**Product**
A stepper-driven lead screw slide: the complete vertical lift of a desktop resin printer. It raises and lowers the build platform.

**Who needs it**
- A specialist printer maker, selling through dealers. Dealers also fit it as a repair module.
- It must go in without aligning anything. The nut must be replaceable with hand tools, leaving the guides in place.
- Middle price: cost matters, but even layers matter more.
- 1,000 a year.

**Must fit the printer**
- Four M8 bolts in the deck, 121 x 16.5 mm apart. The deck is open between the two pairs.
- Two platform studs 50 mm apart, 143 mm forward of the bolt pattern's centre. They slide in from the front through 10 mm passages and clamp with 20 mm knobs.
- Home flag: two M3 screws on the moving part, 29 mm right of centre, 37 and 45 mm forward of the bolt centre. It needs a clear way to the deck, 27 to 40 mm right and from 33 mm forward.
- The home sensor's tip stands 10 mm above the deck, 36 to 41 mm right.
- 24 V supply and a two-phase driver with adjustable current.

**Targets**
- Travel: 180 mm.
- Load at the studs: 3 kg of platform and print, plus 50 N of peel.
- Speed: 1 to 3 mm/s peeling, 13 mm/s travelling.
- Full steps of 0.025 mm or finer, for 0.05 mm layers.
- Duty: up to 3,600 layers a print, each with a short lift.
- With the power off, the loaded platform stays put.
- Stalling against the vat or an end stop damages nothing.
- Length at most 380 mm; mass at most 3 kg.
- Indoors, 15 to 35 °C, with resin vapour.

## Design

**What 80 N does at arm's length**

Three kilograms and 50 N of peel make 80 N at the studs. The moving parts add about 0.9 kg, so the screw lifts 89 N. That is little for a screw; the overhang is the harder problem. I put the screw 35 mm in front of the module's back and the bolt pattern's centre at 15 mm, so the studs are at 158 mm and the lever is 123 mm. The guides see 80 x 0.123 = 9.8 N m at every layer, and more in a stall.

**Two rails, with the screw between them**

Two 8 mm round rods held at their ends would be cheap. With the load at mid-length they tilt by ML/12EI = 9,840 x 268 / (12 x 200,000 x 402) = 0.0027 rad. That lowers the studs 0.34 mm, nearly seven layers, so the guides must be supported along their length.

One miniature size 12 rail with one block is rated for 13.7 N m static, which a stall would exceed. Two rails, one block each, give 27.4 N m and leave the middle free for the screw. Two blocks on each rail would be stronger, but a second 34.7 mm block lengthens the carriage and uses nearly all the spare length. I choose two rails 68 mm apart with a single block on each.

**Lead and motor current are one decision**

A lead of 8 mm gives 0.04 mm a full step, which is too coarse. A 2 mm lead would lock itself, but the nut would rub twice as far for every millimetre lifted. Tr8 x 4 with two starts gives 4/200 = 0.02 mm and needs 195 rpm for 13 mm/s.

At a thread friction of 0.15 the efficiency is 0.52. Lifting 89 N then takes 89 x 4 / (2π x 0.52) = 109 N mm. A NEMA 17 motor 60 mm long holds 650 N mm at 2.1 A. At that current it would push 531 N and overload the guides.

The driver is therefore set to 0.7 A, which gives 217 N mm holding and an estimated 162 N mm running. Stall thrust is 177 N, or 213 N if fresh grease brings friction down to 0.10. The guides then see 21.8 to 26.2 N m, and up to 27 N m when the moving weight adds to a push into the vat. Their limit is 27.4 N m.

**Where the thrust goes**

The motor sits at the bottom, through the open deck. On top it would put half a kilogram at the end of a column held only at its foot, and its cable would have to climb past the vat.

A separate thrust bearing would add a housing, length and another alignment. Instead the screw's end stands on the motor's shaft inside a rigid coupling, so weight and peel pass metal to metal. The motor must be the build for lead screws, with bearings set without end play and good for 220 N. A stock motor with a wave washer would give under every peel.

The upper end floats. Its journal slides with 0.02 mm of play in an F606 bearing, and the screw's shoulder stays 1.2 mm clear. Aluminium outgrows the stainless screw by only about 0.03 mm in 20 K, and the sliding journal takes that up.

**A tunnel that saves 30 mm**

The coupling reaches 30 mm above the foot plate. A solid carriage would stop on it and leave 170 mm of travel. A tunnel 26 mm wide and 9 mm high lets the carriage pass over the coupling. The set screws sweep a radius of 11.2 mm and clear the tunnel by 1.8 mm. The travel would be 200 mm between metal stops.

At 13 mm/s the rotor and the load carry about 2.6 N mm. If a metal stop gives way at 10,000 N/mm, the blow adds √(2 x 10,000 x 2.6) = 228 N to the stall thrust. So each plate has two polyurethane buffers, 8 mm across and glued into recesses, which stand 6 mm proud. A pair gives way at about 2 x 13 x 50 / 6 = 217 N/mm, and the blow adds only √(2 x 217 x 2.6) = 34 N. The lower pair meets the carriage beside its tunnel. The upper pair meets the heads of the arm's two lower screws, 3.2 mm before metal would meet metal; a stall squeezes it by 1 to 2 mm. The free travel is 190.8 mm.

**Arm, carriage and nut**

The arm is a 10 mm plate. A 45 degree ramp on the carriage backs it for 50 mm, so a downward load at the studs has a free lever of 69 mm: 80 x 69 / (98 x 10²/6) = 3.4 MPa. The thickness is there for stiffness.

The screw axis lies 4 mm below the tops of the guide blocks, so the arm has a tongue that reaches down between the rails and carries the nut. The nut's barrel is its own pilot in the arm. About eight thread pitches of 16 mm² carry 89 N at 0.7 MPa, which is light for brass on stainless steel.

**Column and foot**

The base is a channel 80 x 26 mm. Its 12 mm walls lie directly under the rails, and a small lip sets each rail parallel. In steel it would weigh 2.05 kg and break the mass limit; in aluminium it weighs 0.7 kg.

The foot is a 5 mm plate with an ear on each side. In the worst stall, 213 N of thrust and 9 N of moving weight push up at 158 mm from the back edge, and each ear's bolts hold about 900 N. Averaged across the ear, bending at its root is 900 x 20.5 / (30 x 5²/6) = 148 MPa, against a yield of at least 240 MPa for 6061-T6. But the front bolt takes about 700 of the 900 N, and on the front half alone that makes 700 x 20.5 / (15 x 5²/6) = 230 MPa, before any blow. So the ear's strength isn't shown: its real stress must be worked out before release, or the plate made thicker.

**Making a thousand a year**

Milling the base from solid would turn more than half the bar into chips, so a simple extrusion die is worth having. Lengths are sawn, then the ends and rail seats are milled. 6063-T6 suits the die.

The plates, arm and carriage are milled from 6061-T6, with outlines a cutter can follow and few set-ups. These and the base are anodised against resin and handling. The nut is turned from C360 brass. Rails, blocks, rolled screw, coupling, bearing, motor and the cord for the buffers are bought.

**Leads and home flag**

Nothing on the carriage needs power, so no cable moves. The driver's lead plugs into a keyed six-way socket on the motor's rear cap, rated 2 A a pin against a 1 A peak. One front corner of the foot is cut away for the flag, and a notch in the carriage clears the sensor.

**Building and service**

Dowels, each pair in one hole and one slot, place both end plates and the arm.

1. Press the base's dowels, screw the rails down against their lips and run the blocks on.
2. Fit the carriage and then the arm.
3. Join motor, foot plate with its buffers, coupling and screw on the bench, pass the screw through the arm and screw the foot to the base.
4. Run the nut down the screw into the arm.
5. Fit the end plate with its buffers and bearing.

To change a nut, first take off the platform and run the carriage down to its lower stop, because it hangs on the nut's four screws and would drop without them. Then take off the end plate and those screws, and run the nut off the screw. The rails stay put.

**Check against the brief**

- Bolts, studs, flag and sensor: met. Slot and mouth recess together leave a 20 mm knob only about half its face to clamp on; try the printer's own knobs, and shorten the recess if they tip.
- Travel: met, 190.8 mm between buffers. Should the top buffers be lost, the nut's boss would stop only 0.2 mm from the bearing, so software limits should keep clear.
- Load and speed: met by calculation at 0.7 A, 162 N mm against 109 N mm at 13 mm/s. The running torque is an estimate, to be tested at the lower setting that the stall calls for; by the same estimate the lift needs at least 0.7 x 109/162 = 0.47 A.
- Step: met, 0.02 mm.
- Power off: to be tested. The thread does not quite lock. Even without friction, 38 N turns it back with 38 x 4 / 2π = 24 N mm, against an estimated 25 N mm of motor detent.
- Stall: not met yet, and to be tested. At 0.7 A the steady loads stay inside the ratings, but with fresh grease by only 1 to 3% at guides and motor, and the blow comes on top. At the end stops the buffers hold it to about 34 N, but 213 + 34 = 247 N is still more than the motor's 220 N; on the vat nothing in the lift softens it. A driver set higher can dent the guides. A push into the vat also relies on the set screws' grip and on the foot's ears, whose strength isn't shown yet. The driver needs a setting below 0.7 A, found by measuring the blow at the stops and on the vat; that costs some of the spare running torque. Current alone can't cure the vat: at 0.47 A fresh grease still gives 213 x 0.47/0.7 = 143 N, which leaves the motor 77 N for the blow, and a vat as stiff as a metal stop returns 228 N at 13 mm/s. The printer maker must also be asked to limit the speed onto the vat; at 3 mm/s the blow is 228 x 3/13 = 53 N. The model that follows still has 0.7 A, and it can't be released with that.
- Length: met, 341.5 mm.
- Mass: met, 2.72 kg as the sum of the pieces.
- Supply: met, 24 V.
- Dealer fitting and nut change: met, with no alignment. The motor must be replaced by the same thrust-rated build.
- Duty and resin vapour: to be tested. Screw and rails lie open, with grease and the blocks' end seals as protection. The buffers and their glue stand in the vapour too.
- Volume: the processes suit 1,000 a year. Price: not costed.

One weakness has no target. At the top of travel, bending of the base lowers the studs about 0.07 mm under the full 80 N, and the foot's ears, not yet worked out, may add more than that. The peel's share springs back before the next exposure, but even layers matter more than cost here, so the ears' share must be calculated and the whole measured; the remedy is a thicker foot plate.

design.py (build123d, millimetres) builds the pieces and their assembly, and ends with product, the parts list, where each made piece names the folder of its shop programs. Its other words: bodies: what moves as one, the first standing still; joins: how the copies of a body hold; joints: a tree, each at 0 in the pose drawn; stops: copies that meet at the end of a range; couples: gears, screws, belts and cables; cables: drawn only; order: each copy with the way it comes from, and how far; show: about six seconds of the product at work; stands: false if it is held, hung or bolted down; mounted: what a wall, door or bench holds; part_of: the larger machine; carries: the load of its use; yearly: how many are made in a year; spec: the ratings, loads, sizes and flows of such a product; lead: screwed in along its way; drives: what moves each axis; tools: tool points with their payload; tolerances: datums, sizes and fits that matter, by piece. Part 1 of 2:

FILE: design.py
"""Lift of a resin printer: a stepper turns a Tr8 x 4 screw, whose nut drives an arm along two rails."""

import math

from build123d import *


# x runs across, y along the screw from the end plate to the motor, z up from the back of the base.
# It lies on its back; in the printer it stands on the motor plate. The screw stands on the motor's shaft, and its top end floats.
AXIS_Z = 35  # height of the screw's axis
EDGE = 0.5  # chamfer on the plates' outlines
BREAK = 0.3  # chamfer on small holes and minor edges

# Metric screws, by thread
PITCH = {1.6: 0.35, 3: 0.5, 4: 0.7}
CLEARANCE = {3: 3.4, 4: 4.5}
CAP_HEAD = {3: (5.5, 2.5), 4: (7, 3)}  # ISO 4762: head diameter, key
BUTTON_D, BUTTON_H, BUTTON_KEY = 7.6, 2.2, 2.5  # ISO 7380 M4
WASHER_D, WASHER_BORE, WASHER_T = 7, 4.1, 1.2  # DIN 7980 M4
DRILL_POINT = 140
TAP_LEAD = 2.4  # pitches at a tap's tip that cut no full thread; the depths of blind threads include them

# Dowels ISO 2338 m6, which locate both plates and the arm, each by a hole and a slot
DOWEL_D, DOWEL_L = 3, 8
DOWEL_TIGHT, DOWEL_EASY, DOWEL_DRILLED = 2.98, 3.02, 2.9  # press hole, slip hole, and the drilling for both
DOWEL_SUNK = 5  # length pressed into base or carriage
DOWEL_SEAT = 6  # reamed depth there
DOWEL_SOCKET, DOWEL_SLOT = 3.5, 0.6  # depth in the mating plate; the slot's extra length
REAM_RUNOUT = 0.6  # drilled beyond the reamer

# Base, an extruded channel
BASE_L, BASE_W, BASE_H = 268, 80, 26
BASE_WALL = 12
CORNER_R = 4  # lower edges of the base, and all corners of the end plate
BASE_FLOOR, BASE_ROOT_R = 6, 4
LIP_W, LIP_H, LIP_DROP = 1.5, 2, 3  # section of the datum shoulder inside each rail
LINE_Z, LINE_DEPTH = 4.5, 0.3  # vee line along each side
BASE_SCREW_X = 35
END_SCREW_Z = (5, 19)
FOOT_SCREW_Z = (5, 14)  # at the motor end, under the last rail screw
BASE_SCREW_L, BASE_THREAD = 12, 12  # they enter 9.5, in 10.3 of full thread
BASE_DOWEL_Z, END_DOWEL_Z = 21, 12  # under each rail, at the motor end and between the end plate's screws

# Rails and guide blocks, miniature size 12 (MGN12C)
RAIL_L, RAIL_W, RAIL_H = 265, 12, 8
RAIL_X = (BASE_W - RAIL_W) / 2
RAIL_START = 1.5
RAIL_FIRST, RAIL_PITCH, RAIL_HOLES = 6, 25, 11
RAIL_HOLE, RAIL_SINK_D, RAIL_SINK = 3.5, 6, 4.5
RAIL_SCREW_L, RAIL_THREAD = 8, 6.5  # they enter 4.5, in 5.3 of full thread
RELIEF_W, RELIEF_X = 0.6, 4.6  # slot along the bottom of each ball groove: its width, and its floor from the rail's middle
BLOCK_W, BLOCK_L, BLOCK_STEEL = 27, 34.7, 21.7
BLOCK_TOP, BLOCK_GAP, BLOCK_PLAY = 13, 3, 0.4
BLOCK_HOLES_X, BLOCK_HOLES_Y, BLOCK_THREAD = 20, 15, 3.5
CAP_INSET, CAP_R, SEAL_T = 0.4, 1, 1  # return caps and their end seals
SEAL_SCREW_X, SEAL_SCREW_Z = 7.5, 10.3
SEAL_SCREW_D, SEAL_SCREW_L, SEAL_HEAD_D, SEAL_HEAD_H = 1.6, 9, 3, 1.1
BALL_D, BALL_COUNT, BALL_PLAY = 2.38, 24, 0.03  # one circuit
TRACK_Z, TRACK_X, TRACK_TURN_R = 5.7, 6.2, 2.3  # ball groove, and its return way

# End plate and its flanged bearing F606ZZ, which only steadies the screw: it is pressed in up to its flange, and the journal slides in it
PLATE_H = 58
END_T = 6
BUTTON_SINK_D, END_SINK = 8, 3.5
BEARING_BORE, BEARING_FLANGE_D, BEARING_RINGS = 6, 19, (8.4, 14)  # the last: lands of the inner and outer ring
BEARING_D, BEARING_W, BEARING_FLANGE_T = 17, 6, 1.2
BEARING_BALL, BEARING_BALLS = 3.5, 6
BEARING_TIGHT, JOURNAL_PLAY = 0.015, 0.02  # seat N6, journal f7
BEARING_SEAT = BEARING_D - BEARING_TIGHT
BEARING_SEAT_BAND = (-0.005, 0.006)  # the limits of 17 N6, from the size drawn
FLANGE_SINK_D, FLANGE_SINK = 19.3, 2

# Motor plate
FOOT_T, FOOT_R, FOOT_ROOT_R = 5, 3, 4
EAR_SPAN, EAR_H = 136, 30
EAR_HOLE, EAR_HOLES_X, EAR_HOLES_Z = 9, 121, 16.5  # clear M8 bolts
SENSOR_CUT_W, SENSOR_CUT_H = 15, 12  # passes the home flag to the printer's sensor
MOTOR_SINK_D, MOTOR_SINK = 7, 3
MOTOR_SCREW_L, FOOT_SINK = 6, 2.5
PILOT_BORE = 22.1  # takes the NEMA 17 pilot

# Buffers, cut from polyurethane cord and glued into recesses, a pair in each plate
BUFFER_D, BUFFER_L, BUFFER_SUNK = 8, 8, 2
BUFFER_SEAT_D = 8.2
BUFFER_X, BUFFER_Z = 17.5, 42  # on the motor plate, clear of its bore and screws; they meet the carriage beside its tunnel

# Arm
ARM_W, ARM_L, ARM_T = 98, 137, 10
ARM_Y = 80
ARM_Z = BASE_H + BLOCK_TOP  # its shoulders, level with the blocks' tops
ARM_TIP_R, ARM_HEEL_R, ARM_ROOT_R = 5, 3, 2
TONGUE_W, TONGUE_SIDE = 54, 7
TONGUE_L, TONGUE_END_W = 19, 38
SLOT_X, SLOT_W, SLOT_L = 25, 10, 23  # the platform's two studs go home to the slots' ends, where their knobs clamp on the flat face
SEAT_D, SEAT_TILT, SEAT_DROP = 22, 10, 5  # recesses at the mouths, whose floor rises to the tip; nothing is clamped on them
ARM_SCREW_X, ARM_SCREW_Z = 31, (7, 37)
ARM_SCREW_L = 18
ARM_DOWEL_X, ARM_DOWEL_Z = 36, 20

# Carriage: y from its arm face, z from its block seats
CARRIAGE_L, DECK_H, RAMP = 50, 26, 24  # the ramp rises at 45 degrees
CREST = 0.5  # flat left on top of the ramp
SKIRT = 1  # chamfer along the lower outer edges
BLOCK_Y = 20.5
LAND_H, LAND_FLOAT = 2, 0.3  # land between the blocks: one bears on it, the other floats
TUNNEL_W, TUNNEL_H = 26, 9  # passes nut and coupling
FLAG_X, FLAG_W, FLAG_DEPTH, FLAG_R = -38.5, 11, 5.5, 4  # notch in line with the motor plate's cut; it clears the printer's home sensor
FLAG_SCREW_X, FLAG_SCREW_Z, FLAG_THREAD = -29, (13, 21), 7.5  # two M3 in the rear face for the printer's home flag, which passes through that cut
BLOCK_SINK_D = 6
BLOCK_SCREW_L, BLOCK_GRIP = 16, 13
ARM_THREAD = 9  # the arm's screws enter 6.8, in 7.3 of full thread; the upper drillings end 1 under the ramp

# Lead screw Tr8 x 4 (P2), right hand, in the "T8" form of printer screws, which is shallower than ISO 2904
# Bought: rolled in stainless steel 304, cut to length, with the supplier's floating end and a flat
SCREW_D, SCREW_ROOT, SCREW_PITCH, SCREW_STARTS = 8, 6.2, 2, 2
LEAD = SCREW_PITCH * SCREW_STARTS
FLANK = 15  # half the thread angle
THREAD_L = 247  # its shoulder stays 1.2 clear of the end bearing
JOURNAL_D, JOURNAL_L = BEARING_BORE - JOURNAL_PLAY, 10.5  # in the F606 bearing
RING_GROOVE_D, RING_GROOVE_W, RING_GROOVE_END = 5.7, 0.8, 1  # the standard end's DIN 471 groove, left empty
SCREW_FLAT, SCREW_FLAT_L = 3, 9  # from the axis; under the set screw

# Nut
NUT_D, NUT_FLATS, NUT_T = 40, 24, 5
NUT_BOSS_D, NUT_BOSS_H, NUT_MOUTH_D = 16, 2, 10.5
NUT_BARREL_D, NUT_BARREL_L = 16, 12
NUT_PLAY = 0.04  # round its barrel, which is its pilot in the arm
NUT_MINOR, NUT_MAJOR, BACKLASH = 6.6, 8.4, 0.1  # the thread lets the screw lie 0.19 off centre; pilots and dowels put it within 0.1
NUT_PCD, NUT_HOLE_ANGLE = 32, 30
NUT_SCREW_L = 12

# Rigid coupling 5 x 8; the screw's end bears on the motor's shaft in it, so weight and peel do not pass through the set screws
COUPLING_D, COUPLING_L = 16, 24
COUPLING_GAP = 11  # from the motor's flange
SET_SCREW_PITCH, SET_SCREW_L, SET_SCREW_KEY = 14, 8, 2

# Stepper motor NEMA 17 x 60: z from its flange, along its shaft
# The build for lead screws: a ring nut in place of a wave washer sets its bearings without end play, and they take the thrust both ways
MOTOR_W, MOTOR_L, MOTOR_HOLES = 42.3, 60, 31
PILOT_D, PILOT_H = 22, 2
SHAFT_D, SHAFT_L, SHAFT_FLAT, SHAFT_FLAT_L = 5, 24, 2, 15
FRONT_CAP, REAR_CAP, CAP_CORNER = 10, 11, 4
STACK_L = MOTOR_L - FRONT_CAP - REAR_CAP
STACK_CORNER, STACK_END = 6, 3
STACK_LINE = 0.8  # notch in the laminations, along the middle of each side
MOTOR_THREAD = 4.5
YOKE_R, SHOE_R, GAP_R, AIR_GAP = 18, 14.2, 13, 0.1
POLES, POLE_W, SHOE_GAP, POLE_TEETH = 8, 4.5, 1.4, 5
COIL_T, COIL_R, LINK_T, LINK_R = 3.1, (14.4, 17), 0.6, (14.7, 16.7)
ROTOR_TEETH, TOOTH_GAP, TOOTH_H = 50, 0.9, 0.7
CUP_L, MAGNET_D, MAGNET_T, COLLAR_D = 8.5, 22, 2, 7
CAP_ROOM_D, CAP_ROOM, CAP_HUB_D, CAP_HUB_H, CAP_HOLE = 37, 6, 23, 3, 8
MOTOR_BEARING = dict(bore=5, outside=19, width=6, lands=(9.5, 15.5), ball=3.5, count=6)  # 635ZZ, 0.89 kN static
SHOULDER_D, SHOULDER_H = 16.5, 0.5  # recess that keeps cap and ring nut off the inner rings
RING_NUT_D, SPANNER_HOLE, SPANNER_X = 20, 2, 6  # M20 x 0.5
TIE_L, TIE_SINK_D, TIE_SINK, TIE_HOLE = 50, 6, 5, 3.2
SOCKET_W, SOCKET_H, SOCKET_L, SOCKET_OUT, SOCKET_WALL = 14, 4.8, 7, 4, 0.6  # JST PH, six ways
PIN_PITCH, PIN_W, BOARD_T, BOARD_L = 2, 0.5, 1, 8

# Drive. Each guide block bears a pitch moment of 13.7 N m, which 220 N on the studs, 123 from the screw, would reach; 220 N is the motor's limit too.
# So the driver is set to a third of the motor's current: it stalls at 176 N (213 N with fresh grease), and the work takes 89 N.
MOTOR_TORQUE, MOTOR_AMPS, DRIVER_AMPS = 650, 2.1, 0.7  # N mm holding; A rms a phase
RUNNING, EFFICIENCY = 0.75, 0.52  # share of the holding torque at 200 rpm; of the thread, at a friction of 0.15
STALL_TORQUE = MOTOR_TORQUE * DRIVER_AMPS / MOTOR_AMPS
STALL_THRUST = 2 * math.pi * EFFICIENCY * STALL_TORQUE / LEAD

# Places worked out from the sizes
MOTOR_Y = BASE_L + FOOT_T
BEARING_Y = FLANGE_SINK - BEARING_FLANGE_T - END_T  # its outer face
SCREW_Y = MOTOR_Y - SHAFT_L  # the drive end, on the motor's shaft
NUT_Y = ARM_Y - ARM_T
BUFFER_OUT = BUFFER_L - BUFFER_SUNK
STROKE_UP = NUT_Y - WASHER_T - 4 - BUFFER_OUT  # until the heads of the arm's lower M4 screws meet the end plate's buffers
STROKE_DOWN = BASE_L - ARM_Y - CARRIAGE_L - BUFFER_OUT  # until the carriage meets the motor plate's buffers
NUT_Z = AXIS_Z - ARM_Z  # the screw's axis, on arm and carriage
SIDES = (-1, 1)
RAIL_HOLE_Y = [RAIL_START + RAIL_FIRST + k * RAIL_PITCH for k in range(RAIL_HOLES)]
RAIL_SCREWS = [(s * RAIL_X, y) for s in SIDES for y in RAIL_HOLE_Y[1:]]  # the first hole lies over an end plate screw and stays empty
END_SCREWS = [(s * BASE_SCREW_X, z) for s in SIDES for z in END_SCREW_Z]
FOOT_SCREWS = [(s * BASE_SCREW_X, z) for s in SIDES for z in FOOT_SCREW_Z]
BASE_DOWELS = [(s * RAIL_X, BASE_DOWEL_Z) for s in SIDES]
END_DOWELS = [(s * RAIL_X, END_DOWEL_Z) for s in SIDES]
EAR_HOLES = [(s * EAR_HOLES_X / 2, (EAR_H + t * EAR_HOLES_Z) / 2) for s in SIDES for t in SIDES]
MOTOR_CORNERS = [(s * MOTOR_HOLES / 2, t * MOTOR_HOLES / 2) for s in SIDES for t in SIDES]
MOTOR_SCREWS = [(x, AXIS_Z + y) for x, y in MOTOR_CORNERS]
ARM_SCREWS = [(s * ARM_SCREW_X, ARM_SCREW_Z[0]) for s in SIDES] + [(s * ARM_SCREW_X, ARM_SCREW_Z[1]) for s in (1, 0, -1)]
SEATS = [(s * SLOT_X, -SEAT_DROP) for s in SIDES]  # from the arm's tip, on the seats' floor
ARM_DOWELS = [(s * ARM_DOWEL_X, ARM_DOWEL_Z) for s in SIDES]
FOOT_BUFFERS = [(s * BUFFER_X, BUFFER_Z) for s in SIDES]
END_BUFFERS = [(x, ARM_Z + y) for x, y in ARM_SCREWS[:2]]  # opposite the arm's lower screws
FLAG_SCREWS = [(FLAG_SCREW_X, z) for z in FLAG_SCREW_Z]
BLOCK_HOLES = [(s * BLOCK_HOLES_X / 2, t * BLOCK_HOLES_Y / 2) for s in SIDES for t in SIDES]
BLOCK_SCREWS = [(s * RAIL_X + x, BLOCK_Y + y) for s in SIDES for x, y in BLOCK_HOLES]
NUT_HOLES = [(s * NUT_PCD / 2 * math.cos(math.radians(NUT_HOLE_ANGLE)), t * NUT_PCD / 2 * math.sin(math.radians(NUT_HOLE_ANGLE))) for s in SIDES for t in SIDES]
NUT_SCREWS = [(x, NUT_Z + y) for x, y in NUT_HOLES]
LAND_X = (BLOCK_W / 2 - RAIL_X, RAIL_X - BLOCK_W / 2 - LAND_FLOAT)
SET_SCREW_Z = [(COUPLING_L + s * SET_SCREW_PITCH) / 2 for s in SIDES]
STACK_MID = -FRONT_CAP - STACK_L / 2
FRONT_BEARING_Z = CAP_ROOM - CAP_HUB_H - FRONT_CAP
REAR_BEARING_Z = REAR_CAP - MOTOR_L - CAP_ROOM + CAP_HUB_H - MOTOR_BEARING["width"]
RING_NUT_T = MOTOR_L + REAR_BEARING_Z
BOARD_Z = REAR_CAP - MOTOR_L - CAP_ROOM
PINS_X = [k * PIN_PITCH for k in (-2.5, -1.5, -0.5, 0.5, 1.5, 2.5)]

# Outlines, anticlockwise: (x, y, corner radius)
END_OUTLINE = [(-BASE_W / 2, 0, CORNER_R), (BASE_W / 2, 0, CORNER_R), (BASE_W / 2, PLATE_H, CORNER_R), (-BASE_W / 2, PLATE_H, CORNER_R)]
FOOT_OUTLINE = [
    (-EAR_SPAN / 2, 0, FOOT_R), (EAR_SPAN / 2, 0, FOOT_R), (EAR_SPAN / 2, EAR_H, FOOT_R),
    (BASE_W / 2, EAR_H, FOOT_ROOT_R), (BASE_W / 2, PLATE_H, FOOT_R),
    (SENSOR_CUT_W - BASE_W / 2, PLATE_H, FOOT_R), (SENSOR_CUT_W - BASE_W / 2, PLATE_H - SENSOR_CUT_H, FOOT_ROOT_R),
    (-BASE_W / 2, PLATE_H - SENSOR_CUT_H, FOOT_R), (-BASE_W / 2, EAR_H, FOOT_ROOT_R), (-EAR_SPAN / 2, EAR_H, FOOT_R),
]
ARM_HALF = [
    (TONGUE_END_W / 2, -TONGUE_L, ARM_HEEL_R), (TONGUE_W / 2, -TONGUE_SIDE, ARM_HEEL_R), (TONGUE_W / 2, 0, ARM_ROOT_R),
    (ARM_W / 2, 0, ARM_HEEL_R), (ARM_W / 2, ARM_L, ARM_TIP_R),
    (SLOT_X + SLOT_W / 2, ARM_L, ARM_TIP_R), (SLOT_X + SLOT_W / 2, ARM_L - SLOT_L, SLOT_W / 2),
    (SLOT_X - SLOT_W / 2, ARM_L - SLOT_L, SLOT_W / 2), (SLOT_X - SLOT_W / 2, ARM_L, ARM_TIP_R),
]
ARM_OUTLINE = ARM_HALF + [(-x, y, r) for x, y, r in reversed(ARM_HALF)]
CARRIAGE_OUTLINE = [(-ARM_W / 2, 0, 0), (ARM_W / 2, 0, 0), (ARM_W / 2, CARRIAGE_L, EDGE), (-ARM_W / 2, CARRIAGE_L, EDGE)]
WALL_X = BASE_W / 2 - BASE_WALL
BASE_HALF = [
    (BASE_W / 2, 0, CORNER_R), (BASE_W / 2, LINE_Z - LINE_DEPTH, 0), (BASE_W / 2 - LINE_DEPTH, LINE_Z, 0), (BASE_W / 2, LINE_Z + LINE_DEPTH, 0),
    (BASE_W / 2, BASE_H, 0), (WALL_X, BASE_H, 0), (WALL_X, BASE_H + LIP_H - EDGE, 0), (WALL_X - EDGE, BASE_H + LIP_H, 0),
    (WALL_X - LIP_W, BASE_H + LIP_H, 0), (WALL_X - LIP_W, BASE_H - LIP_DROP, 0), (WALL_X, BASE_H - LIP_DROP - LIP_W, 0), (WALL_X, BASE_FLOOR, BASE_ROOT_R),
]
BASE_OUTLINE = BASE_HALF + [(-x, y, r) for x, y, r in reversed(BASE_HALF)]

UP = (Align.CENTER, Align.CENTER, Align.MIN)
DOWN = (Align.CENTER, Align.CENTER, Align.MAX)
FACING = Rot(90, 0, 0)  # a piece's z towards the end plate, its y up
BACKING = Rot(-90, 0, 0)  # a piece's z towards the motor
FLIPPED = Rot(180, 0, 0)


def rounded_corners(outline):
    """For each corner of an outline: where its arc starts and ends, its centre, and +1 if it turns left."""
    corners = []
    for before, (x, y, r), after in zip(outline[-1:] + outline[:-1], outline, outline[1:] + outline[:1]):
        here = Vector(x, y)
        way_in, way_out = (here - Vector(before[:2])).normalized(), (Vector(after[:2]) - here).normalized()
        turn = math.atan2(way_in.cross(way_out).Z, way_in.dot(way_out))
        reach, hand = r * abs(math.tan(turn / 2)), math.copysign(1, turn)
        start = here - way_in * reach
        corners.append((start, here + way_out * reach, start + Vector(-way_in.Y, way_in.X) * r * hand, hand))
    return corners


def outline_sketch(outline, plane=Plane.XY):
    corners = rounded_corners(outline)
    with BuildSketch(plane) as sketch:
        with BuildLine():
            for (start, end, centre, hand), following in zip(corners, corners[1:] + corners[:1]):
                if (end - start).length > 1e-6:
                    RadiusArc(start, end, -hand * (start - centre).length)
                if (following[0] - end).length > 1e-6:
                    Line(end, following[0])
        make_face()
    return sketch.sketch


def turned(*profile):
    """A solid of revolution about z, from (radius, z) points."""
    with BuildPart() as solid:
        with BuildSketch(Plane.XZ):
            Polygon(*profile, align=None)
        revolve(axis=Axis.Z)
    return solid.part


def drilled_depth(size, depth):
    """Depth of the tap drill's full diameter, under a blind thread."""
    return depth + 2 * PITCH[size]


def tapped_hole(size, depth):
    """A blind tapped hole down from z = 0, with its chamfer and the tap drill's point."""
    core, bottom = (size - PITCH[size]) / 2, drilled_depth(size, depth)
    point = core / math.tan(math.radians(DRILL_POINT / 2))
    return turned((0, 0), (size / 2 + BREAK, 0), (size / 2, -BREAK), (size / 2, -depth), (core, -depth), (core, -bottom), (0, -bottom - point))


def dowel_hole(d, depth):
    """A blind hole down from z = 0, reamed in a flat-bottomed drilling."""
    r, drilled, bottom = d / 2, DOWEL_DRILLED / 2, depth + REAM_RUNOUT
    return turned((0, 0), (r + BREAK, 0), (r, -BREAK), (r, -depth), (drilled, -depth), (drilled, -bottom), (0, -bottom))


def dowel_slot():
    """A blind slot along x, down from z = 0, which takes up the error in two dowels' distance."""
    with BuildPart() as slot:
        with BuildSketch():
            SlotCenterToCenter(DOWEL_SLOT, DOWEL_EASY)
        extrude(amount=-DOWEL_SOCKET - REAM_RUNOUT)
        with BuildSketch():
            SlotCenterToCenter(DOWEL_SLOT, DOWEL_EASY + 2 * BREAK)
        extrude(amount=-BREAK, taper=45)
    return slot.part


def through_hole(d, thickness, lead_in=BREAK):
    """A hole up from z = 0, chamfered at both ends."""
    r = d / 2
    return turned((0, 0), (r + lead_in, 0), (r, lead_in), (r, thickness - lead_in), (r + lead_in, thickness), (0, thickness))


def groove_width(d, play=0.0):
    """Width of the screw's groove at diameter d: half the pitch on the pitch diameter."""
    return SCREW_PITCH / 2 + (d - SCREW_D + SCREW_PITCH / 2) * math.tan(math.radians(FLANK)) + play


def thread_turn(inner, inner_w, outer, outer_w):
    """One turn of a trapezoid, swept along the screw's helix from +x at z = 0."""
    with BuildPart() as turn:
        with BuildLine() as path:
            Helix(LEAD, LEAD, SCREW_D / 2)
        with BuildSketch(Plane.XZ):
            Polygon((inner / 2, -inner_w / 2), (outer / 2, -outer_w / 2), (outer / 2, outer_w / 2), (inner / 2, inner_w / 2), align=None)
        sweep(path=path.line, is_frenet=True)
    return turn.part


# Made pieces


def make_base():
    with BuildPart() as base:
        extrude(outline_sketch(BASE_OUTLINE, Plane.XZ), amount=BASE_L, dir=(0, 1, 0))
        with Locations(*[(x, y, BASE_H) for x, y in RAIL_SCREWS]):
            add(tapped_hole(3, RAIL_THREAD), mode=Mode.SUBTRACT)
        for y, outward, screws, dowels in ((0, FACING, END_SCREWS, END_DOWELS), (BASE_L, BACKING, FOOT_SCREWS, BASE_DOWELS)):
            with Locations(*[Pos(x, y, z) * outward for x, z in screws]):
                add(tapped_hole(4, BASE_THREAD), mode=Mode.SUBTRACT)
            with Locations(*[Pos(x, y, z) * outward for x, z in dowels]):
                add(dowel_hole(DOWEL_TIGHT, DOWEL_SEAT), mode=Mode.SUBTRACT)
    return base.part


def make_end_plate():
    """z = 0 is the face on the base."""
    with BuildPart() as plate:
        extrude(outline_sketch(END_OUTLINE), amount=END_T, dir=(0, 0, 1))
        chamfer(plate.edges().filter_by(Plane.XY), EDGE)
        with Locations((0, AXIS_Z)):
            add(through_hole(BEARING_SEAT, END_T - FLANGE_SINK), mode=Mode.SUBTRACT)  # seat of the F606 bearing
        with Locations((0, AXIS_Z, END_T)):
            CounterSinkHole(FLANGE_SINK_D / 2, FLANGE_SINK_D / 2 + BREAK, FLANGE_SINK, counter_sink_angle=90)
        with Locations(*[(x, y, END_T) for x, y in END_SCREWS]):
            CounterBoreHole(CLEARANCE[4] / 2, BUTTON_SINK_D / 2, END_SINK)
        with Locations(*[Pos(x, y) * FLIPPED for x, y in END_BUFFERS]):
            Hole(BUFFER_SEAT_D / 2, BUFFER_SUNK)
        with Locations(Pos(*END_DOWELS[0]) * FLIPPED):
            add(dowel_hole(DOWEL_EASY, DOWEL_SOCKET), mode=Mode.SUBTRACT)
        with Locations(Pos(*END_DOWELS[1]) * FLIPPED):
            add(dowel_slot(), mode=Mode.SUBTRACT)
    return plate.part


def make_motor_plate():
    """z = 0 is the face that carries the motor."""
    with BuildPart() as plate:
        extrude(outline_sketch(FOOT_OUTLINE), amount=FOOT_T, dir=(0, 0, 1))
        chamfer(plate.edges().filter_by(Plane.XY), EDGE)
        with Locations((0, AXIS_Z)):
            add(through_hole(PILOT_BORE, FOOT_T, EDGE), mode=Mode.SUBTRACT)
        with Locations(*EAR_HOLES):
            add(through_hole(EAR_HOLE, FOOT_T), mode=Mode.SUBTRACT)
        with Locations(*[(x, y, FOOT_T) for x, y in MOTOR_SCREWS]):  # NEMA 17 pattern
            CounterBoreHole(CLEARANCE[3] / 2, MOTOR_SINK_D / 2, MOTOR_SINK)
        with Locations(*[Pos(x, y) * FLIPPED for x, y in FOOT_SCREWS]):
            CounterBoreHole(CLEARANCE[4] / 2, BUTTON_SINK_D / 2, FOOT_SINK)
        with Locations(*[(x, y, FOOT_T) for x, y in FOOT_BUFFERS]):
            Hole(BUFFER_SEAT_D / 2, BUFFER_SUNK)
        with Locations((*BASE_DOWELS[0], FOOT_T)):
            add(dowel_hole(DOWEL_EASY, DOWEL_SOCKET), mode=Mode.SUBTRACT)
        with Locations((*BASE_DOWELS[1], FOOT_T)):
            add(dowel_slot(), mode=Mode.SUBTRACT)
    return plate.part


def make_arm():
    """z = 0 is the face on the carriage, y = 0 its shoulders."""
    with BuildPart() as arm:
        extrude(outline_sketch(ARM_OUTLINE), amount=ARM_T, dir=(0, 0, 1))
        chamfer(arm.edges().filter_by(Plane.XY), BREAK)
        with BuildSketch(Plane(Pos(0, ARM_L, ARM_T) * Rot(SEAT_TILT, 0, 0))):
            with Locations(*SEATS):
                Circle(SEAT_D / 2)
        extrude(amount=ARM_T, mode=Mode.SUBTRACT)
        with Locations((0, NUT_Z)):
            add(through_hole(NUT_BARREL_D, ARM_T, EDGE), mode=Mode.SUBTRACT)  # H7, for the nut's barrel
        with Locations(*NUT_SCREWS):
            add(through_hole(3, ARM_T), mode=Mode.SUBTRACT)  # tapped M3
        with Locations(*ARM_SCREWS):
            add(through_hole(CLEARANCE[4], ARM_T), mode=Mode.SUBTRACT)
        with Locations(Pos(*ARM_DOWELS[0]) * FLIPPED):
            add(dowel_hole(DOWEL_EASY, DOWEL_SOCKET), mode=Mode.SUBTRACT)
        with Locations(Pos(*ARM_DOWELS[1]) * FLIPPED):
            add(dowel_slot(), mode=Mode.SUBTRACT)
    return arm.part


def make_carriage():
    with BuildPart() as carriage:
        with BuildSketch(Plane.YZ):
            Polygon((0, 0), (CARRIAGE_L, 0), (CARRIAGE_L, DECK_H), (CREST + RAMP, DECK_H), (CREST, DECK_H + RAMP), (0, DECK_H + RAMP), align=None)
        extrude(amount=ARM_W / 2, both=True)
        chamfer(carriage.edges().filter_by(Axis.Y).group_by(Axis.Z)[0], SKIRT)
        extrude(outline_sketch(CARRIAGE_OUTLINE), amount=DECK_H + RAMP, dir=(0, 0, 1), mode=Mode.INTERSECT)
        with Locations((LAND_X[0], 0, -LAND_H)):
            Box(LAND_X[1] - LAND_X[0], CARRIAGE_L, LAND_H, align=Align.MIN)
        chamfer(carriage.edges().filter_by(Axis.Y).group_by(Axis.Z)[0], EDGE)
        with Locations((-TUNNEL_W / 2, 0, -LAND_H)):
            Box(TUNNEL_W, CARRIAGE_L, TUNNEL_H + LAND_H, align=Align.MIN, mode=Mode.SUBTRACT)
        with BuildSketch():
            with Locations((FLAG_X, CARRIAGE_L)):
                RectangleRounded(FLAG_W, 2 * FLAG_DEPTH, FLAG_R)
        extrude(amount=DECK_H, mode=Mode.SUBTRACT)
        deck = carriage.faces().filter_by(Plane.XY).group_by(Axis.Z)[-2][0]
        chamfer(deck.edges().sort_by(Axis.Y)[1:], BREAK)
        with Locations(*[(x, y, DECK_H + RAMP) for x, y in BLOCK_SCREWS]):  # MGN12C pattern
            CounterBoreHole(CLEARANCE[3] / 2, BLOCK_SINK_D / 2, DECK_H + RAMP - BLOCK_GRIP)
        with Locations(*[Pos(x, 0, z) * FACING for x, z in ARM_SCREWS]):
            add(tapped_hole(4, ARM_THREAD), mode=Mode.SUBTRACT)
        with Locations(*[Pos(x, 0, z) * FACING for x, z in ARM_DOWELS]):
            add(dowel_hole(DOWEL_TIGHT, DOWEL_SEAT), mode=Mode.SUBTRACT)
        with Locations(*[Pos(x, CARRIAGE_L, z) * BACKING for x, z in FLAG_SCREWS]):
            add(tapped_hole(3, FLAG_THREAD), mode=Mode.SUBTRACT)
    return carriage.part


NUT_PHASE = (NUT_Y - SCREW_Y + SCREW_PITCH / 2) % SCREW_PITCH


def make_nut():
    """z = 0 is the face of the flange on the arm."""
    bore, barrel, boss, top = NUT_MINOR / 2, (NUT_BARREL_D - NUT_PLAY) / 2, NUT_BOSS_D / 2, NUT_T + NUT_BOSS_H
    under = NUT_MINOR - 2 * BREAK
    groove = thread_turn(under, SCREW_PITCH - groove_width(under, -BACKLASH), NUT_MAJOR, SCREW_PITCH - groove_width(NUT_MAJOR, -BACKLASH))
    with BuildPart() as nut:
        with BuildSketch():
            Circle(NUT_D / 2)
            Rectangle(NUT_D, NUT_FLATS, mode=Mode.INTERSECT)
        extrude(amount=NUT_T)
        chamfer(nut.edges().group_by(Axis.Z)[-1], EDGE)
        add(turned((0, -NUT_BARREL_L), (barrel - EDGE, -NUT_BARREL_L), (barrel, EDGE - NUT_BARREL_L), (barrel, 0), (boss, 0), (boss, top - EDGE), (boss - EDGE, top), (0, top)))
        with Locations(Pos(0, 0, -NUT_BARREL_L) * Rot(0, 0, 45)):
            add(through_hole(2 * bore, top + NUT_BARREL_L, EDGE), mode=Mode.SUBTRACT)
        with Locations(Pos(0, 0, top) * Rot(0, 0, 45)):
            Cone(0, NUT_MOUTH_D / 2, NUT_MOUTH_D / 2, align=DOWN, mode=Mode.SUBTRACT)
        with Locations(*[(0, 0, NUT_PHASE + k * SCREW_PITCH) for k in range(-math.ceil((NUT_BARREL_L + LEAD) / SCREW_PITCH) - 1, math.ceil(top / SCREW_PITCH) + 1)]):
            add(groove, mode=Mode.SUBTRACT)
        with Locations(*NUT_HOLES):
            Hole(CLEARANCE[3] / 2)
    return nut.part


# Bought pieces


def make_lead_screw():
    """z = 0 is the end in the coupling."""
    r, journal, tip = SCREW_D / 2, JOURNAL_D / 2, THREAD_L + JOURNAL_L
    over = SCREW_D + 2 * BREAK
    groove = thread_turn(SCREW_ROOT, groove_width(SCREW_ROOT), over, groove_width(over))
    with BuildPart() as screw:
        with BuildSketch(Plane.XZ.rotated((0, 0, 45))):
            Polygon((0, 0), (r - EDGE, 0), (r, EDGE), (r, THREAD_L - BREAK), (r - BREAK, THREAD_L), (journal, THREAD_L), (journal, tip - EDGE), (journal - EDGE, tip), (0, tip), align=None)
        revolve(axis=Axis.Z)
        with Locations(*[(0, 0, k * SCREW_PITCH) for k in range(-SCREW_STARTS, math.ceil(THREAD_L / SCREW_PITCH) + 1)]):
            add(groove, mode=Mode.SUBTRACT)
        with BuildSketch(Plane.XY.offset(tip - RING_GROOVE_END)):
            Circle(r)
            Circle(RING_GROOVE_D / 2, mode=Mode.SUBTRACT)
        extrude(amount=-RING_GROOVE_W, mode=Mode.SUBTRACT)
        with Locations((SCREW_FLAT, 0, 0)):
            Box(SCREW_D, SCREW_D, SCREW_FLAT_L, align=(Align.MIN, Align.CENTER, Align.MIN), mode=Mode.SUBTRACT)
    return screw.part


# Rail and guide block: y along the rail, z = 0 on its seat


def rail_section(play=0.0):
    with BuildSketch(Plane.XZ) as section:
        with Locations((0, RAIL_H / 2)):
            Rectangle(RAIL_W + 2 * play, RAIL_H + 2 * play)
        chamfer(section.vertices(), BREAK)
    return section.sketch


def ball_channel():
    """One closed ball circuit, about its own middle."""
    with BuildPart() as channel:
        with Locations(*[Pos(s * TRACK_TURN_R, 0) * FACING for s in SIDES]):
            Cylinder(BALL_D / 2 + BALL_PLAY, BLOCK_STEEL)
        for s in SIDES:
            with BuildSketch(Plane.XZ.offset(-s * BLOCK_STEEL / 2)):
                with Locations((s * TRACK_TURN_R, 0)):
                    Circle(BALL_D / 2 + BALL_PLAY)
            revolve(axis=Axis((0, s * BLOCK_STEEL / 2, 0), (0, 0, 1)), revolution_arc=180)
    return channel.part


CIRCUITS = [Pos(s * (TRACK_X + TRACK_TURN_R), 0, TRACK_Z) for s in SIDES]
SEAL_SCREWS = [Pos(s * SEAL_SCREW_X, -BLOCK_L / 2, SEAL_SCREW_Z) * FACING for s in SIDES]
BLOCK_ENDS = [Rot(0, 0, 0), Rot(0, 0, 180)]


def make_rail():
    with BuildPart() as rail:
        extrude(rail_section(), amount=RAIL_L, dir=(0, 1, 0))
        with Locations(*[Pos(s * TRACK_X, RAIL_L / 2, TRACK_Z) * FACING for s in SIDES]):
            Cylinder(BALL_D / 2 + BALL_PLAY, RAIL_L, mode=Mode.SUBTRACT)
            Box(2 * (TRACK_X - RELIEF_X), RELIEF_W, RAIL_L, mode=Mode.SUBTRACT)
        with Locations(*[(0, y - RAIL_START, RAIL_H) for y in RAIL_HOLE_Y]):
            CounterBoreHole(RAIL_HOLE / 2, RAIL_SINK_D / 2, RAIL_SINK)
            CounterSinkHole(RAIL_SINK_D / 2, RAIL_SINK_D / 2 + BREAK, RAIL_SINK, counter_sink_angle=90)
    return rail.part


def make_guide_block():
    with BuildPart() as block:
        with Locations((0, 0, BLOCK_GAP)):
            Box(BLOCK_W, BLOCK_STEEL, BLOCK_TOP - BLOCK_GAP, align=UP)
        chamfer(block.edges().filter_by(Axis.Y), BREAK)
        extrude(rail_section(BLOCK_PLAY), amount=BLOCK_L / 2, both=True, mode=Mode.SUBTRACT)
        with Locations(*CIRCUITS):
            add(ball_channel(), mode=Mode.SUBTRACT)
        with Locations(*[(x, y, BLOCK_TOP) for x, y in BLOCK_HOLES]):
            Hole(3 / 2, BLOCK_THREAD)
        with Locations(*[end * spot for end in BLOCK_ENDS for spot in SEAL_SCREWS]):
            Hole(SEAL_SCREW_D / 2, SEAL_SCREW_L + 1)
    return block.part


def make_block_cap():
    """The return cap with its end seal, at the block's -y end."""
    with BuildPart() as cap:
        for start, length, inset in ((BLOCK_STEEL / 2, (BLOCK_L - BLOCK_STEEL) / 2 - SEAL_T, CAP_INSET / 2), (BLOCK_L / 2 - SEAL_T, SEAL_T, CAP_INSET)):
            with BuildSketch(Plane.XZ.offset(start)):
                with Locations((0, (BLOCK_GAP + BLOCK_TOP - CAP_INSET) / 2)):
                    RectangleRounded(BLOCK_W - 2 * inset, BLOCK_TOP - BLOCK_GAP - CAP_INSET - inset, CAP_R)
            extrude(amount=length)
        extrude(rail_section(BLOCK_PLAY / 4), amount=BLOCK_L, both=True, mode=Mode.SUBTRACT)
        with Locations(*CIRCUITS):
            add(ball_channel(), mode=Mode.SUBTRACT)
        with Locations(*SEAL_SCREWS):
            Hole(SEAL_SCREW_D / 2, (BLOCK_L - BLOCK_STEEL) / 2)
    return cap.part


def make_seal_screw():
    with BuildPart() as screw:
        Cylinder(SEAL_HEAD_D / 2, SEAL_HEAD_H, align=UP)
        fillet(screw.edges().sort_by(Axis.Z)[-1], SEAL_HEAD_H * 0.7)
        Cylinder(SEAL_SCREW_D / 2, SEAL_SCREW_L, align=DOWN)
        with Locations(Pos(0, 0, SEAL_HEAD_H), Pos(0, 0, SEAL_HEAD_H) * Rot(0, 0, 90)):
            Box(SEAL_SCREW_D, BREAK, SEAL_HEAD_H, mode=Mode.SUBTRACT)
    return screw.part


def make_block_balls():
    with BuildSketch() as circuit:
        SlotCenterToCenter(BLOCK_STEEL, 2 * TRACK_TURN_R, rotation=90)
    with BuildPart() as balls:
        with Locations(*[circuit.wire() @ (k / BALL_COUNT) for k in range(BALL_COUNT)]):
            Sphere(BALL_D / 2)
    return balls.part


# Shielded ball bearings, standing on z = 0

END_BEARING = dict(bore=BEARING_BORE, outside=BEARING_D, width=BEARING_W, lands=BEARING_RINGS, ball=BEARING_BALL, count=BEARING_BALLS)


def make_inner_ring(bore, outside, width, lands, ball, count):
    with BuildPart() as ring:
        Cylinder(lands[0] / 2, width, align=UP)
        add(through_hole(bore, width), mode=Mode.SUBTRACT)
        with Locations((0, 0, width / 2)):
            Torus(sum(lands) / 4, ball / 2 + BALL_PLAY, mode=Mode.SUBTRACT)
    return ring.part


def make_outer_ring(bore, outside, width, lands, ball, count, flange=None):
    """With its balls and both shields."""
    with BuildPart() as ring:
        Cylinder(outside / 2, width, align=UP)
        chamfer(ring.edges().filter_by(GeomType.CIRCLE), BREAK)
        if flange:
            Cylinder(flange[0] / 2, flange[1], align=UP)
        Cylinder(lands[1] / 2, width, align=UP, mode=Mode.SUBTRACT)
        with Locations((0, 0, width / 2)):
            with PolarLocations(sum(lands) / 4, count):
                Sphere(ball / 2)
        lip, rim = lands[0] / 2 + BREAK / 2, lands[1] / 2
        shield = turned((lip, 2 * BREAK), (lip + EDGE, BREAK / 2), (rim - 2 * EDGE, BREAK / 2), (rim - EDGE, 2 * BREAK), (rim, BREAK), (rim, 3 * BREAK), (lip, 3 * BREAK))
        with Locations(Pos(0, 0, 0), Pos(0, 0, width) * FLIPPED):
            add(shield)
    return ring.part


def make_coupling():
    """z = 0 is the end on the motor's shaft."""
    with BuildPart() as coupling:
        Cylinder(COUPLING_D / 2, COUPLING_L, align=UP)
        chamfer(coupling.edges().filter_by(GeomType.CIRCLE), EDGE)
        add(through_hole(SHAFT_D, COUPLING_L), mode=Mode.SUBTRACT)
        with Locations((0, 0, COUPLING_L)):
            CounterSinkHole(SCREW_D / 2, SCREW_D / 2 + BREAK, COUPLING_L / 2, counter_sink_angle=90)
        with Locations(*[Pos(0, 0, z) * Rot(0, 90, 0) for z in SET_SCREW_Z]):
            Cylinder(4 / 2, COUPLING_D, align=UP, mode=Mode.SUBTRACT)
    return coupling.part


def make_buffer():
    """z = 0 is the end in its recess."""
    with BuildPart() as buffer:
        Cylinder(BUFFER_D / 2, BUFFER_L, align=UP)
    return buffer.part


# Parts of the motor, each in the motor's coordinates


def motor_section(corner, z):
    with BuildSketch(Plane.XY.offset(z)) as section:
        Rectangle(MOTOR_W, MOTOR_W)
        chamfer(section.vertices(), corner)
        fillet(section.vertices(), CAP_CORNER / 2)
    return section.sketch


def cap_room():
    """Room for the coils' heads round a hub with its bearing seat, down from z = 0."""
    hub, bore, rim = CAP_HUB_H - CAP_ROOM, MOTOR_BEARING["outside"] / 2, CAP_ROOM_D / 2
    floor = hub - MOTOR_BEARING["width"]
    return turned((0, 0), (rim, 0), (rim, -CAP_ROOM), (CAP_HUB_D / 2, -CAP_ROOM), (CAP_HUB_D / 2, hub), (bore, hub), (bore, floor), (0, floor))


def make_motor_front_cap():
    with BuildPart() as cap:
        extrude(motor_section(CAP_CORNER, 0), amount=-FRONT_CAP)
        Cylinder(PILOT_D / 2, PILOT_H, align=UP)
        chamfer(cap.edges().group_by(Axis.Z)[-1], BREAK)
        with Locations(Pos(0, 0, -FRONT_CAP) * FLIPPED):
            add(cap_room(), mode=Mode.SUBTRACT)
        with Locations((0, 0, FRONT_BEARING_Z + MOTOR_BEARING["width"])):
            Cylinder(SHOULDER_D / 2, SHOULDER_H, align=UP, mode=Mode.SUBTRACT)
        Hole(CAP_HOLE / 2)
        with Locations(*MOTOR_CORNERS):
            Hole(3 / 2)
    return cap.part


def make_motor_rear_cap():
    with BuildPart() as cap:
        extrude(motor_section(CAP_CORNER, -MOTOR_L), amount=REAR_CAP)
        chamfer(cap.edges().group_by(Axis.Z)[0], EDGE)
        with Locations((0, 0, REAR_CAP - MOTOR_L)):
            add(cap_room(), mode=Mode.SUBTRACT)
        with Locations((0, 0, -MOTOR_L)):
            Cylinder(RING_NUT_D / 2, RING_NUT_T + SHOULDER_H, align=UP, mode=Mode.SUBTRACT)
        with Locations(*[Pos(x, y, -MOTOR_L) * FLIPPED for x, y in MOTOR_CORNERS]):
            CounterBoreHole(TIE_HOLE / 2, TIE_SINK_D / 2, TIE_SINK)
        with Locations((0, -MOTOR_W / 2, BOARD_Z - BOARD_T)):
            Box(SOCKET_W, 2 * BOARD_L, CAP_ROOM + BOARD_T, align=UP, mode=Mode.SUBTRACT)
    return cap.part


def make_motor_stator():
    with BuildPart() as stator:
        extrude(motor_section(STACK_CORNER, STACK_MID), amount=STACK_L / 2, both=True)
        for s in SIDES:
            extrude(motor_section(CAP_CORNER, STACK_MID + s * STACK_L / 2), amount=-s * STACK_END)
        with BuildSketch(Plane.XY.offset(STACK_MID)):
            Circle(YOKE_R)
            Circle(SHOE_R, mode=Mode.SUBTRACT)
            with PolarLocations(SHOE_R, POLES):
                Rectangle(YOKE_R, POLE_W, mode=Mode.SUBTRACT)
            Circle(GAP_R)
            with PolarLocations(GAP_R, POLES, start_angle=180 / POLES):
                Rectangle(POLE_W, SHOE_GAP)
            with Locations(*[Rot(0, 0, 360 * (p / POLES + (k + 1 - POLE_TEETH / 2) / ROTOR_TEETH)) * Pos(GAP_R, 0) for p in range(POLES) for k in range(POLE_TEETH - 1)]):
                Rectangle(2 * TOOTH_H, TOOTH_GAP)
            with Locations(*MOTOR_CORNERS):
                Circle(TIE_HOLE / 2)
            with PolarLocations(MOTOR_W / 2, 4):
                Circle(STACK_LINE / 2)
        extrude(amount=STACK_L / 2, both=True, mode=Mode.SUBTRACT)
    return stator.part


def make_motor_windings():
    """One phase: a coil on every other pole, the first at +x, in series by three links that arch over the other phase's coils, beside its links."""
    count, head = POLES // 2, STACK_MID + STACK_L / 2 + COIL_T
    way = [Vector(r, 0).rotate(Axis.Z, k * 360 / POLES) for k, r in enumerate((LINK_R[0], sum(LINK_R) / 2, LINK_R[1]))]
    with BuildPart() as coil:
        with BuildSketch(Plane.YZ.offset(COIL_R[0])):
            RectangleRounded(POLE_W + 2 * COIL_T, STACK_L + 2 * COIL_T, COIL_T)
            Rectangle(POLE_W, STACK_L, mode=Mode.SUBTRACT)
        extrude(amount=COIL_R[1] - COIL_R[0])
    with BuildPart() as link:
        with BuildSketch(Plane.XY.offset(LINK_T)):
            SlotArc(Edge.make_three_point_arc(*way), LINK_T)
        extrude(amount=LINK_T, dir=(0, 0, 1))
        with Locations(way[0], way[-1]):
            Cylinder(LINK_T / 3, LINK_T, align=UP)
    with BuildPart() as windings:
        with Locations((0, 0, STACK_MID)), PolarLocations(0, count):
            add(coil.part)
        with Locations(*[Pos(0, 0, head) * Rot(0, 0, k * 360 / count) for k in range(count - 1)]):
            add(link.part)
    return windings.part


def make_motor_shaft():
    with BuildPart() as shaft:
        with Locations((0, 0, REAR_BEARING_Z)):
            Cylinder(SHAFT_D / 2, SHAFT_L - REAR_BEARING_Z, align=UP)
        chamfer(shaft.edges().filter_by(GeomType.CIRCLE), BREAK)
        with Locations((SHAFT_FLAT, 0, SHAFT_L)):
            Box(SHAFT_D, SHAFT_D, SHAFT_FLAT_L, align=(Align.MIN, Align.CENTER, Align.MAX), mode=Mode.SUBTRACT)
    return shaft.part


def make_motor_rotor():
    """Two stacks, each two toothed cups half a tooth apart round a magnet, between the bearings' spacers."""
    stack = 2 * CUP_L + MAGNET_T
    with BuildPart() as rotor:
        with Locations((0, 0, STACK_MID)):
            Cylinder(COLLAR_D / 2, FRONT_BEARING_Z - REAR_BEARING_Z - MOTOR_BEARING["width"])
            Cylinder(MAGNET_D / 2, 2 * stack)
        for start, length, shift in ((-stack, CUP_L, 0), (-CUP_L, 2 * CUP_L, 0.5), (stack - CUP_L, CUP_L, 0)):
            with BuildSketch(Plane.XY.offset(STACK_MID + start)):
                Circle(GAP_R - AIR_GAP)
                with PolarLocations(GAP_R - AIR_GAP, ROTOR_TEETH, start_angle=shift * 360 / ROTOR_TEETH):
                    Rectangle(2 * TOOTH_H, TOOTH_GAP, mode=Mode.SUBTRACT)
            extrude(amount=length)
        Cylinder(SHAFT_D / 2, 2 * MOTOR_L, mode=Mode.SUBTRACT)
    return rotor.part


def make_motor_ring_nut():
    """Set against the rear bearing's outer ring, and locked, by the motor's maker."""
    with BuildPart() as nut:
        with Locations((0, 0, REAR_BEARING_Z)):
            Cylinder(RING_NUT_D / 2, RING_NUT_T, align=DOWN)
            CounterBoreHole(CAP_HOLE / 2, SHOULDER_D / 2, SHOULDER_H)
            with PolarLocations(SPANNER_X, 2):
                Hole(SPANNER_HOLE / 2)
    return nut.part


def make_motor_board():
    with BuildPart() as board:
        with Locations((0, -MOTOR_W / 2 - SOCKET_OUT, BOARD_Z)):
            Box(SOCKET_W, BOARD_L + SOCKET_OUT, BOARD_T, align=(Align.CENTER, Align.MIN, Align.MAX))
    return board.part


def make_motor_socket():
    """Its mouth faces -y; the slot in its wall keys the plug."""
    with BuildPart() as socket:
        with Locations((0, -MOTOR_W / 2 - SOCKET_OUT, BOARD_Z + SOCKET_H / 2)):
            Box(SOCKET_W, SOCKET_L, SOCKET_H, align=(Align.CENTER, Align.MIN, Align.CENTER))
            Box(SOCKET_W - 2 * SOCKET_WALL, 2 * (SOCKET_L - 2 * SOCKET_WALL), SOCKET_H - 2 * SOCKET_WALL, mode=Mode.SUBTRACT)
            Box(PINS_X[-2] - PINS_X[1], 2 * SOCKET_OUT, SOCKET_H, align=UP, mode=Mode.SUBTRACT)
            with Locations(*[(x, 2 * SOCKET_WALL) for x in PINS_X]):
                Box(PIN_W, SOCKET_L - 3 * SOCKET_WALL, PIN_W, align=(Align.CENTER, Align.MIN, Align.CENTER))
    return socket.part


# Fasteners: z = 0 under the head, the shank towards -z


def shank(size, length):
    tip = 0.12 * size
    return turned((0, 0), (size / 2, 0), (size / 2, tip - length), (size / 2 - tip, -length), (0, -length))


def hex_socket(key, top):
    with BuildSketch(Plane.XY.offset(top)) as socket:
        RegularPolygon(key / 2, 6, major_radius=False)
    return socket.sketch


def make_cap_screw(size, length):
    head, key = CAP_HEAD[size]
    with BuildPart() as screw:
        Cylinder(head / 2, size, align=UP)
        chamfer(screw.edges().sort_by(Axis.Z)[-1], size / 10)
        add(shank(size, length))
        extrude(hex_socket(key, size), amount=-0.55 * size, mode=Mode.SUBTRACT)
    return screw.part


def make_button_screw(length):
    rim, crown = 0.15 * BUTTON_H, 0.7 * BUTTON_KEY
    with BuildPart() as screw:
        with BuildSketch(Plane.XZ):
            with BuildLine():
                Polyline((crown, BUTTON_H), (0, BUTTON_H), (0, 0), (BUTTON_D / 2, 0), (BUTTON_D / 2, rim))
                RadiusArc((BUTTON_D / 2, rim), (crown, BUTTON_H), -0.6 * BUTTON_D)
            make_face()
        revolve(axis=Axis.Z)
        add(shank(4, length))
        extrude(hex_socket(BUTTON_KEY, BUTTON_H), amount=-0.6 * BUTTON_H, mode=Mode.SUBTRACT)
    return screw.part


def make_set_screw():
    with BuildPart() as screw:
        add(shank(4, SET_SCREW_L))
        extrude(hex_socket(SET_SCREW_KEY, 0), amount=-SET_SCREW_KEY, mode=Mode.SUBTRACT)
    return screw.part


def make_spring_washer():
    with BuildPart() as washer:
        Cylinder(WASHER_D / 2, WASHER_T, align=UP)
        chamfer(washer.edges().filter_by(GeomType.CIRCLE), WASHER_T / 6)
        Hole(WASHER_BORE / 2)
        with Locations(Location((0, -WASHER_D / 2, WASHER_T / 2), (0, 30, 0))):  # the slanting split
            Box(BREAK, WASHER_D / 2, 4 * WASHER_T, mode=Mode.SUBTRACT)
    return washer.part


def make_dowel():
    with BuildPart() as dowel:
        Cylinder(DOWEL_D / 2, DOWEL_L, align=UP)
        chamfer(dowel.edges().filter_by(GeomType.CIRCLE), BREAK)
    return dowel.part

ON_MOTOR = Pos(0, MOTOR_Y, AXIS_Z) * FACING
ON_COUPLING = ON_MOTOR * Pos(0, 0, COUPLING_GAP)
ON_ARM = Pos(0, ARM_Y, ARM_Z) * FACING
ON_BEARING = Pos(0, BEARING_Y, AXIS_Z) * BACKING
ON_BLOCKS = [Pos(s * RAIL_X, ARM_Y + BLOCK_Y, BASE_H) for s in SIDES]
MOTOR_BEARINGS = [ON_MOTOR * Pos(0, 0, z) for z in (FRONT_BEARING_Z, REAR_BEARING_Z)]

if __name__ == "__main__":
    rail, guide_block, block_cap, block_balls, seal_screw = make_rail(), make_guide_block(), make_block_cap(), make_block_balls(), make_seal_screw()
    motor_outer_ring, motor_inner_ring, tie_screw = make_outer_ring(**MOTOR_BEARING), make_inner_ring(**MOTOR_BEARING), make_cap_screw(3, TIE_L)
    windings = make_motor_windings()
    rail_screw, block_screw = make_cap_screw(3, RAIL_SCREW_L), make_cap_screw(3, BLOCK_SCREW_L)
    motor_screw, nut_screw, arm_screw = make_cap_screw(3, MOTOR_SCREW_L), make_cap_screw(3, NUT_SCREW_L), make_cap_screw(4, ARM_SCREW_L)
    plate_screw, set_screw, spring_washer, dowel = make_button_screw(BASE_SCREW_L), make_set_screw(), make_spring_washer(), make_dowel()
    buffer = make_buffer()
    assembly = Compound(children=[
        Location() * make_base(),  # Base-1
        FACING * make_end_plate(),  # End plate-1
        Pos(0, MOTOR_Y, 0) * FACING * make_motor_plate(),  # Motor plate-1
        Pos(0, ARM_Y, ARM_Z) * make_carriage(),  # Carriage-1
        ON_ARM * make_arm(),  # Arm-1
        Pos(0, SCREW_Y, AXIS_Z) * FACING * make_lead_screw(),  # Lead screw-1
        Pos(0, NUT_Y, AXIS_Z) * FACING * make_nut(),  # Nut-1
        *[Pos(s * RAIL_X, RAIL_START, BASE_H) * rail for s in SIDES],  # Rail
        *[place * guide_block for place in ON_BLOCKS],  # Guide block
        *[place * end * block_cap for place in ON_BLOCKS for end in BLOCK_ENDS],  # Block cap
        *[place * circuit * block_balls for place in ON_BLOCKS for circuit in CIRCUITS],  # Block balls
        *[place * end * spot * seal_screw for place in ON_BLOCKS for end in BLOCK_ENDS for spot in SEAL_SCREWS],  # Seal screw
        ON_BEARING * make_outer_ring(**END_BEARING, flange=(BEARING_FLANGE_D, BEARING_FLANGE_T)),  # End bearing outer ring-1
        ON_BEARING * make_inner_ring(**END_BEARING),  # End bearing inner ring-1
        ON_COUPLING * make_coupling(),  # Coupling-1
        *[ON_COUPLING * Pos(flat + SET_SCREW_L, 0, z) * Rot(0, 90, 0) * set_screw for flat, z in zip((SHAFT_FLAT, SCREW_FLAT), SET_SCREW_Z)],  # Set screw
        ON_MOTOR * make_motor_front_cap(),  # Motor front cap-1
        ON_MOTOR * make_motor_stator(),  # Motor stator-1
        ON_MOTOR * make_motor_rear_cap(),  # Motor rear cap-1
        *[ON_MOTOR * Rot(0, 0, turn) * windings for turn in (-360 / POLES, 0)],  # Motor windings
        ON_MOTOR * make_motor_shaft(),  # Motor shaft-1
        ON_MOTOR * make_motor_rotor(),  # Motor rotor-1
        *[place * motor_outer_ring for place in MOTOR_BEARINGS],  # Motor bearing outer ring
        *[place * motor_inner_ring for place in MOTOR_BEARINGS],  # Motor bearing inner ring
        ON_MOTOR * make_motor_ring_nut(),  # Motor ring nut-1
        *[ON_MOTOR * Pos(x, y, TIE_SINK - MOTOR_L) * FLIPPED * tie_screw for x, y in MOTOR_CORNERS],  # Motor tie screw
        ON_MOTOR * make_motor_board(),  # Motor terminal board-1
        ON_MOTOR * make_motor_socket(),  # Motor socket-1
        *[Pos(x, y, BASE_H + RAIL_H - RAIL_SINK) * rail_screw for x, y in RAIL_SCREWS],  # Rail screw
        *[Pos(x, ARM_Y + y, ARM_Z + BLOCK_GRIP) * block_screw for x, y in BLOCK_SCREWS],  # Block screw
        *[ON_ARM * Pos(x, y, ARM_T) * spring_washer for x, y in ARM_SCREWS],  # Spring washer
        *[ON_ARM * Pos(x, y, ARM_T + WASHER_T) * arm_screw for x, y in ARM_SCREWS],  # Arm screw
        *[ON_ARM * Pos(x, y, ARM_T + NUT_T) * nut_screw for x, y in NUT_SCREWS],  # Nut screw
        *[ON_MOTOR * Pos(x, y, FOOT_T - MOTOR_SINK) * motor_screw for x, y in MOTOR_CORNERS],  # Motor screw
        *[Pos(x, END_SINK - END_T, z) * FACING * plate_screw for x, z in END_SCREWS],  # Plate screw
        *[Pos(x, MOTOR_Y - FOOT_SINK, z) * BACKING * plate_screw for x, z in FOOT_SCREWS],  # Plate screw
        *[Pos(x, BASE_L - DOWEL_SUNK, z) * BACKING * dowel for x, z in BASE_DOWELS],  # Dowel
        *[ON_ARM * Pos(x, y, -DOWEL_SUNK) * dowel for x, y in ARM_DOWELS],  # Dowel
        *[Pos(x, DOWEL_SUNK, z) * FACING * dowel for x, z in END_DOWELS],  # Dowel
        *[Pos(x, BASE_L + BUFFER_SUNK, z) * FACING * buffer for x, z in FOOT_BUFFERS],  # Buffer
        *[Pos(x, -BUFFER_SUNK, z) * BACKING * buffer for x, z in END_BUFFERS],  # Buffer
    ])


def copies(piece, last, first=1):
    return [f"{piece}-{k}" for k in range(first, last + 1)]


def female(size, start, end):
    return {"male": False, "d": size, "pitch": PITCH[size], "from": start, "to": end}


def on_motor(x, y, z):
    return ["frame", list((ON_MOTOR * Pos(x, y, z)).position)]


def winding_lead(pin, pole, colour, *bends):
    """From a pin at the back of the socket, over the floor of the rear cap, to the head of a coil."""
    floor, head, back = BOARD_Z + BOARD_T, STACK_MID - STACK_L / 2 - COIL_T, SOCKET_L - SOCKET_OUT - MOTOR_W / 2
    coil = Vector(COIL_R[1] - LINK_T, 0).rotate(Axis.Z, pole * 360 / POLES)
    way = [on_motor(PINS_X[pin - 1], back, floor) + [ABOVE], *[on_motor(x, y, floor) for x, y in bends], on_motor(coil.X, coil.Y, head) + [LIFT]]
    return {"d": LINK_T, "finish": f"{colour} plastic", "through": way}


GUIDE = "profile rail and carriage miniature 12, standard (MGN12C), 265 long, 2.84 kN"
MOTOR = "NEMA stepper motor 17, 42 x 60, D shaft 5, 0.65 N m, 2.1 A, bearings set without end play for 220 N of thrust"
SCREW = f"rolled trapezoidal lead screw Tr8 x 4 (P2), {THREAD_L + JOURNAL_L:g} long, with a floating end {BEARING_BORE} x {JOURNAL_L:g} and a flat"
BEARING = "flanged ball bearing F606ZZ, 6 x 17 x 6, flange 19 x 1.2, 0.84 kN static"
BLACK = "#2b2c30 anodised aluminium"
BLOCK_PARTS = [[f"Guide block-{k}", *copies("Block cap", 2 * k, 2 * k - 1), *copies("Block balls", 2 * k, 2 * k - 1), *copies("Seal screw", 4 * k, 4 * k - 3)] for k in (1, 2)]
MOTOR_TURNING = ["Motor shaft-1", "Motor rotor-1", *copies("Motor bearing inner ring", 2)]
MOTOR_STANDING = [
    "Motor front cap-1", "Motor stator-1", "Motor rear cap-1", *copies("Motor windings", 2), *copies("Motor bearing outer ring", 2),
    "Motor ring nut-1", *copies("Motor tie screw", 4), "Motor terminal board-1", "Motor socket-1",
]
LIFT = [0, -1, 0]  # upward in the printer
SINK = [0, 1, 0]
ABOVE = [0, 0, 1]
ROUND_HUB, ROUND_RIM = [(3, -15), (8, -12.5)], [(7, -16), (12.5, -12.5), (16.5, -6.5)]  # the leads' ways over the rear cap's floor
OFF_BOARD = (-8, -14.5)
KNOB_SEATS = [0, NUT_Y, ARM_Z + ARM_L - SLOT_L + SLOT_W / 2]  # midway between the studs, at the slots' ends
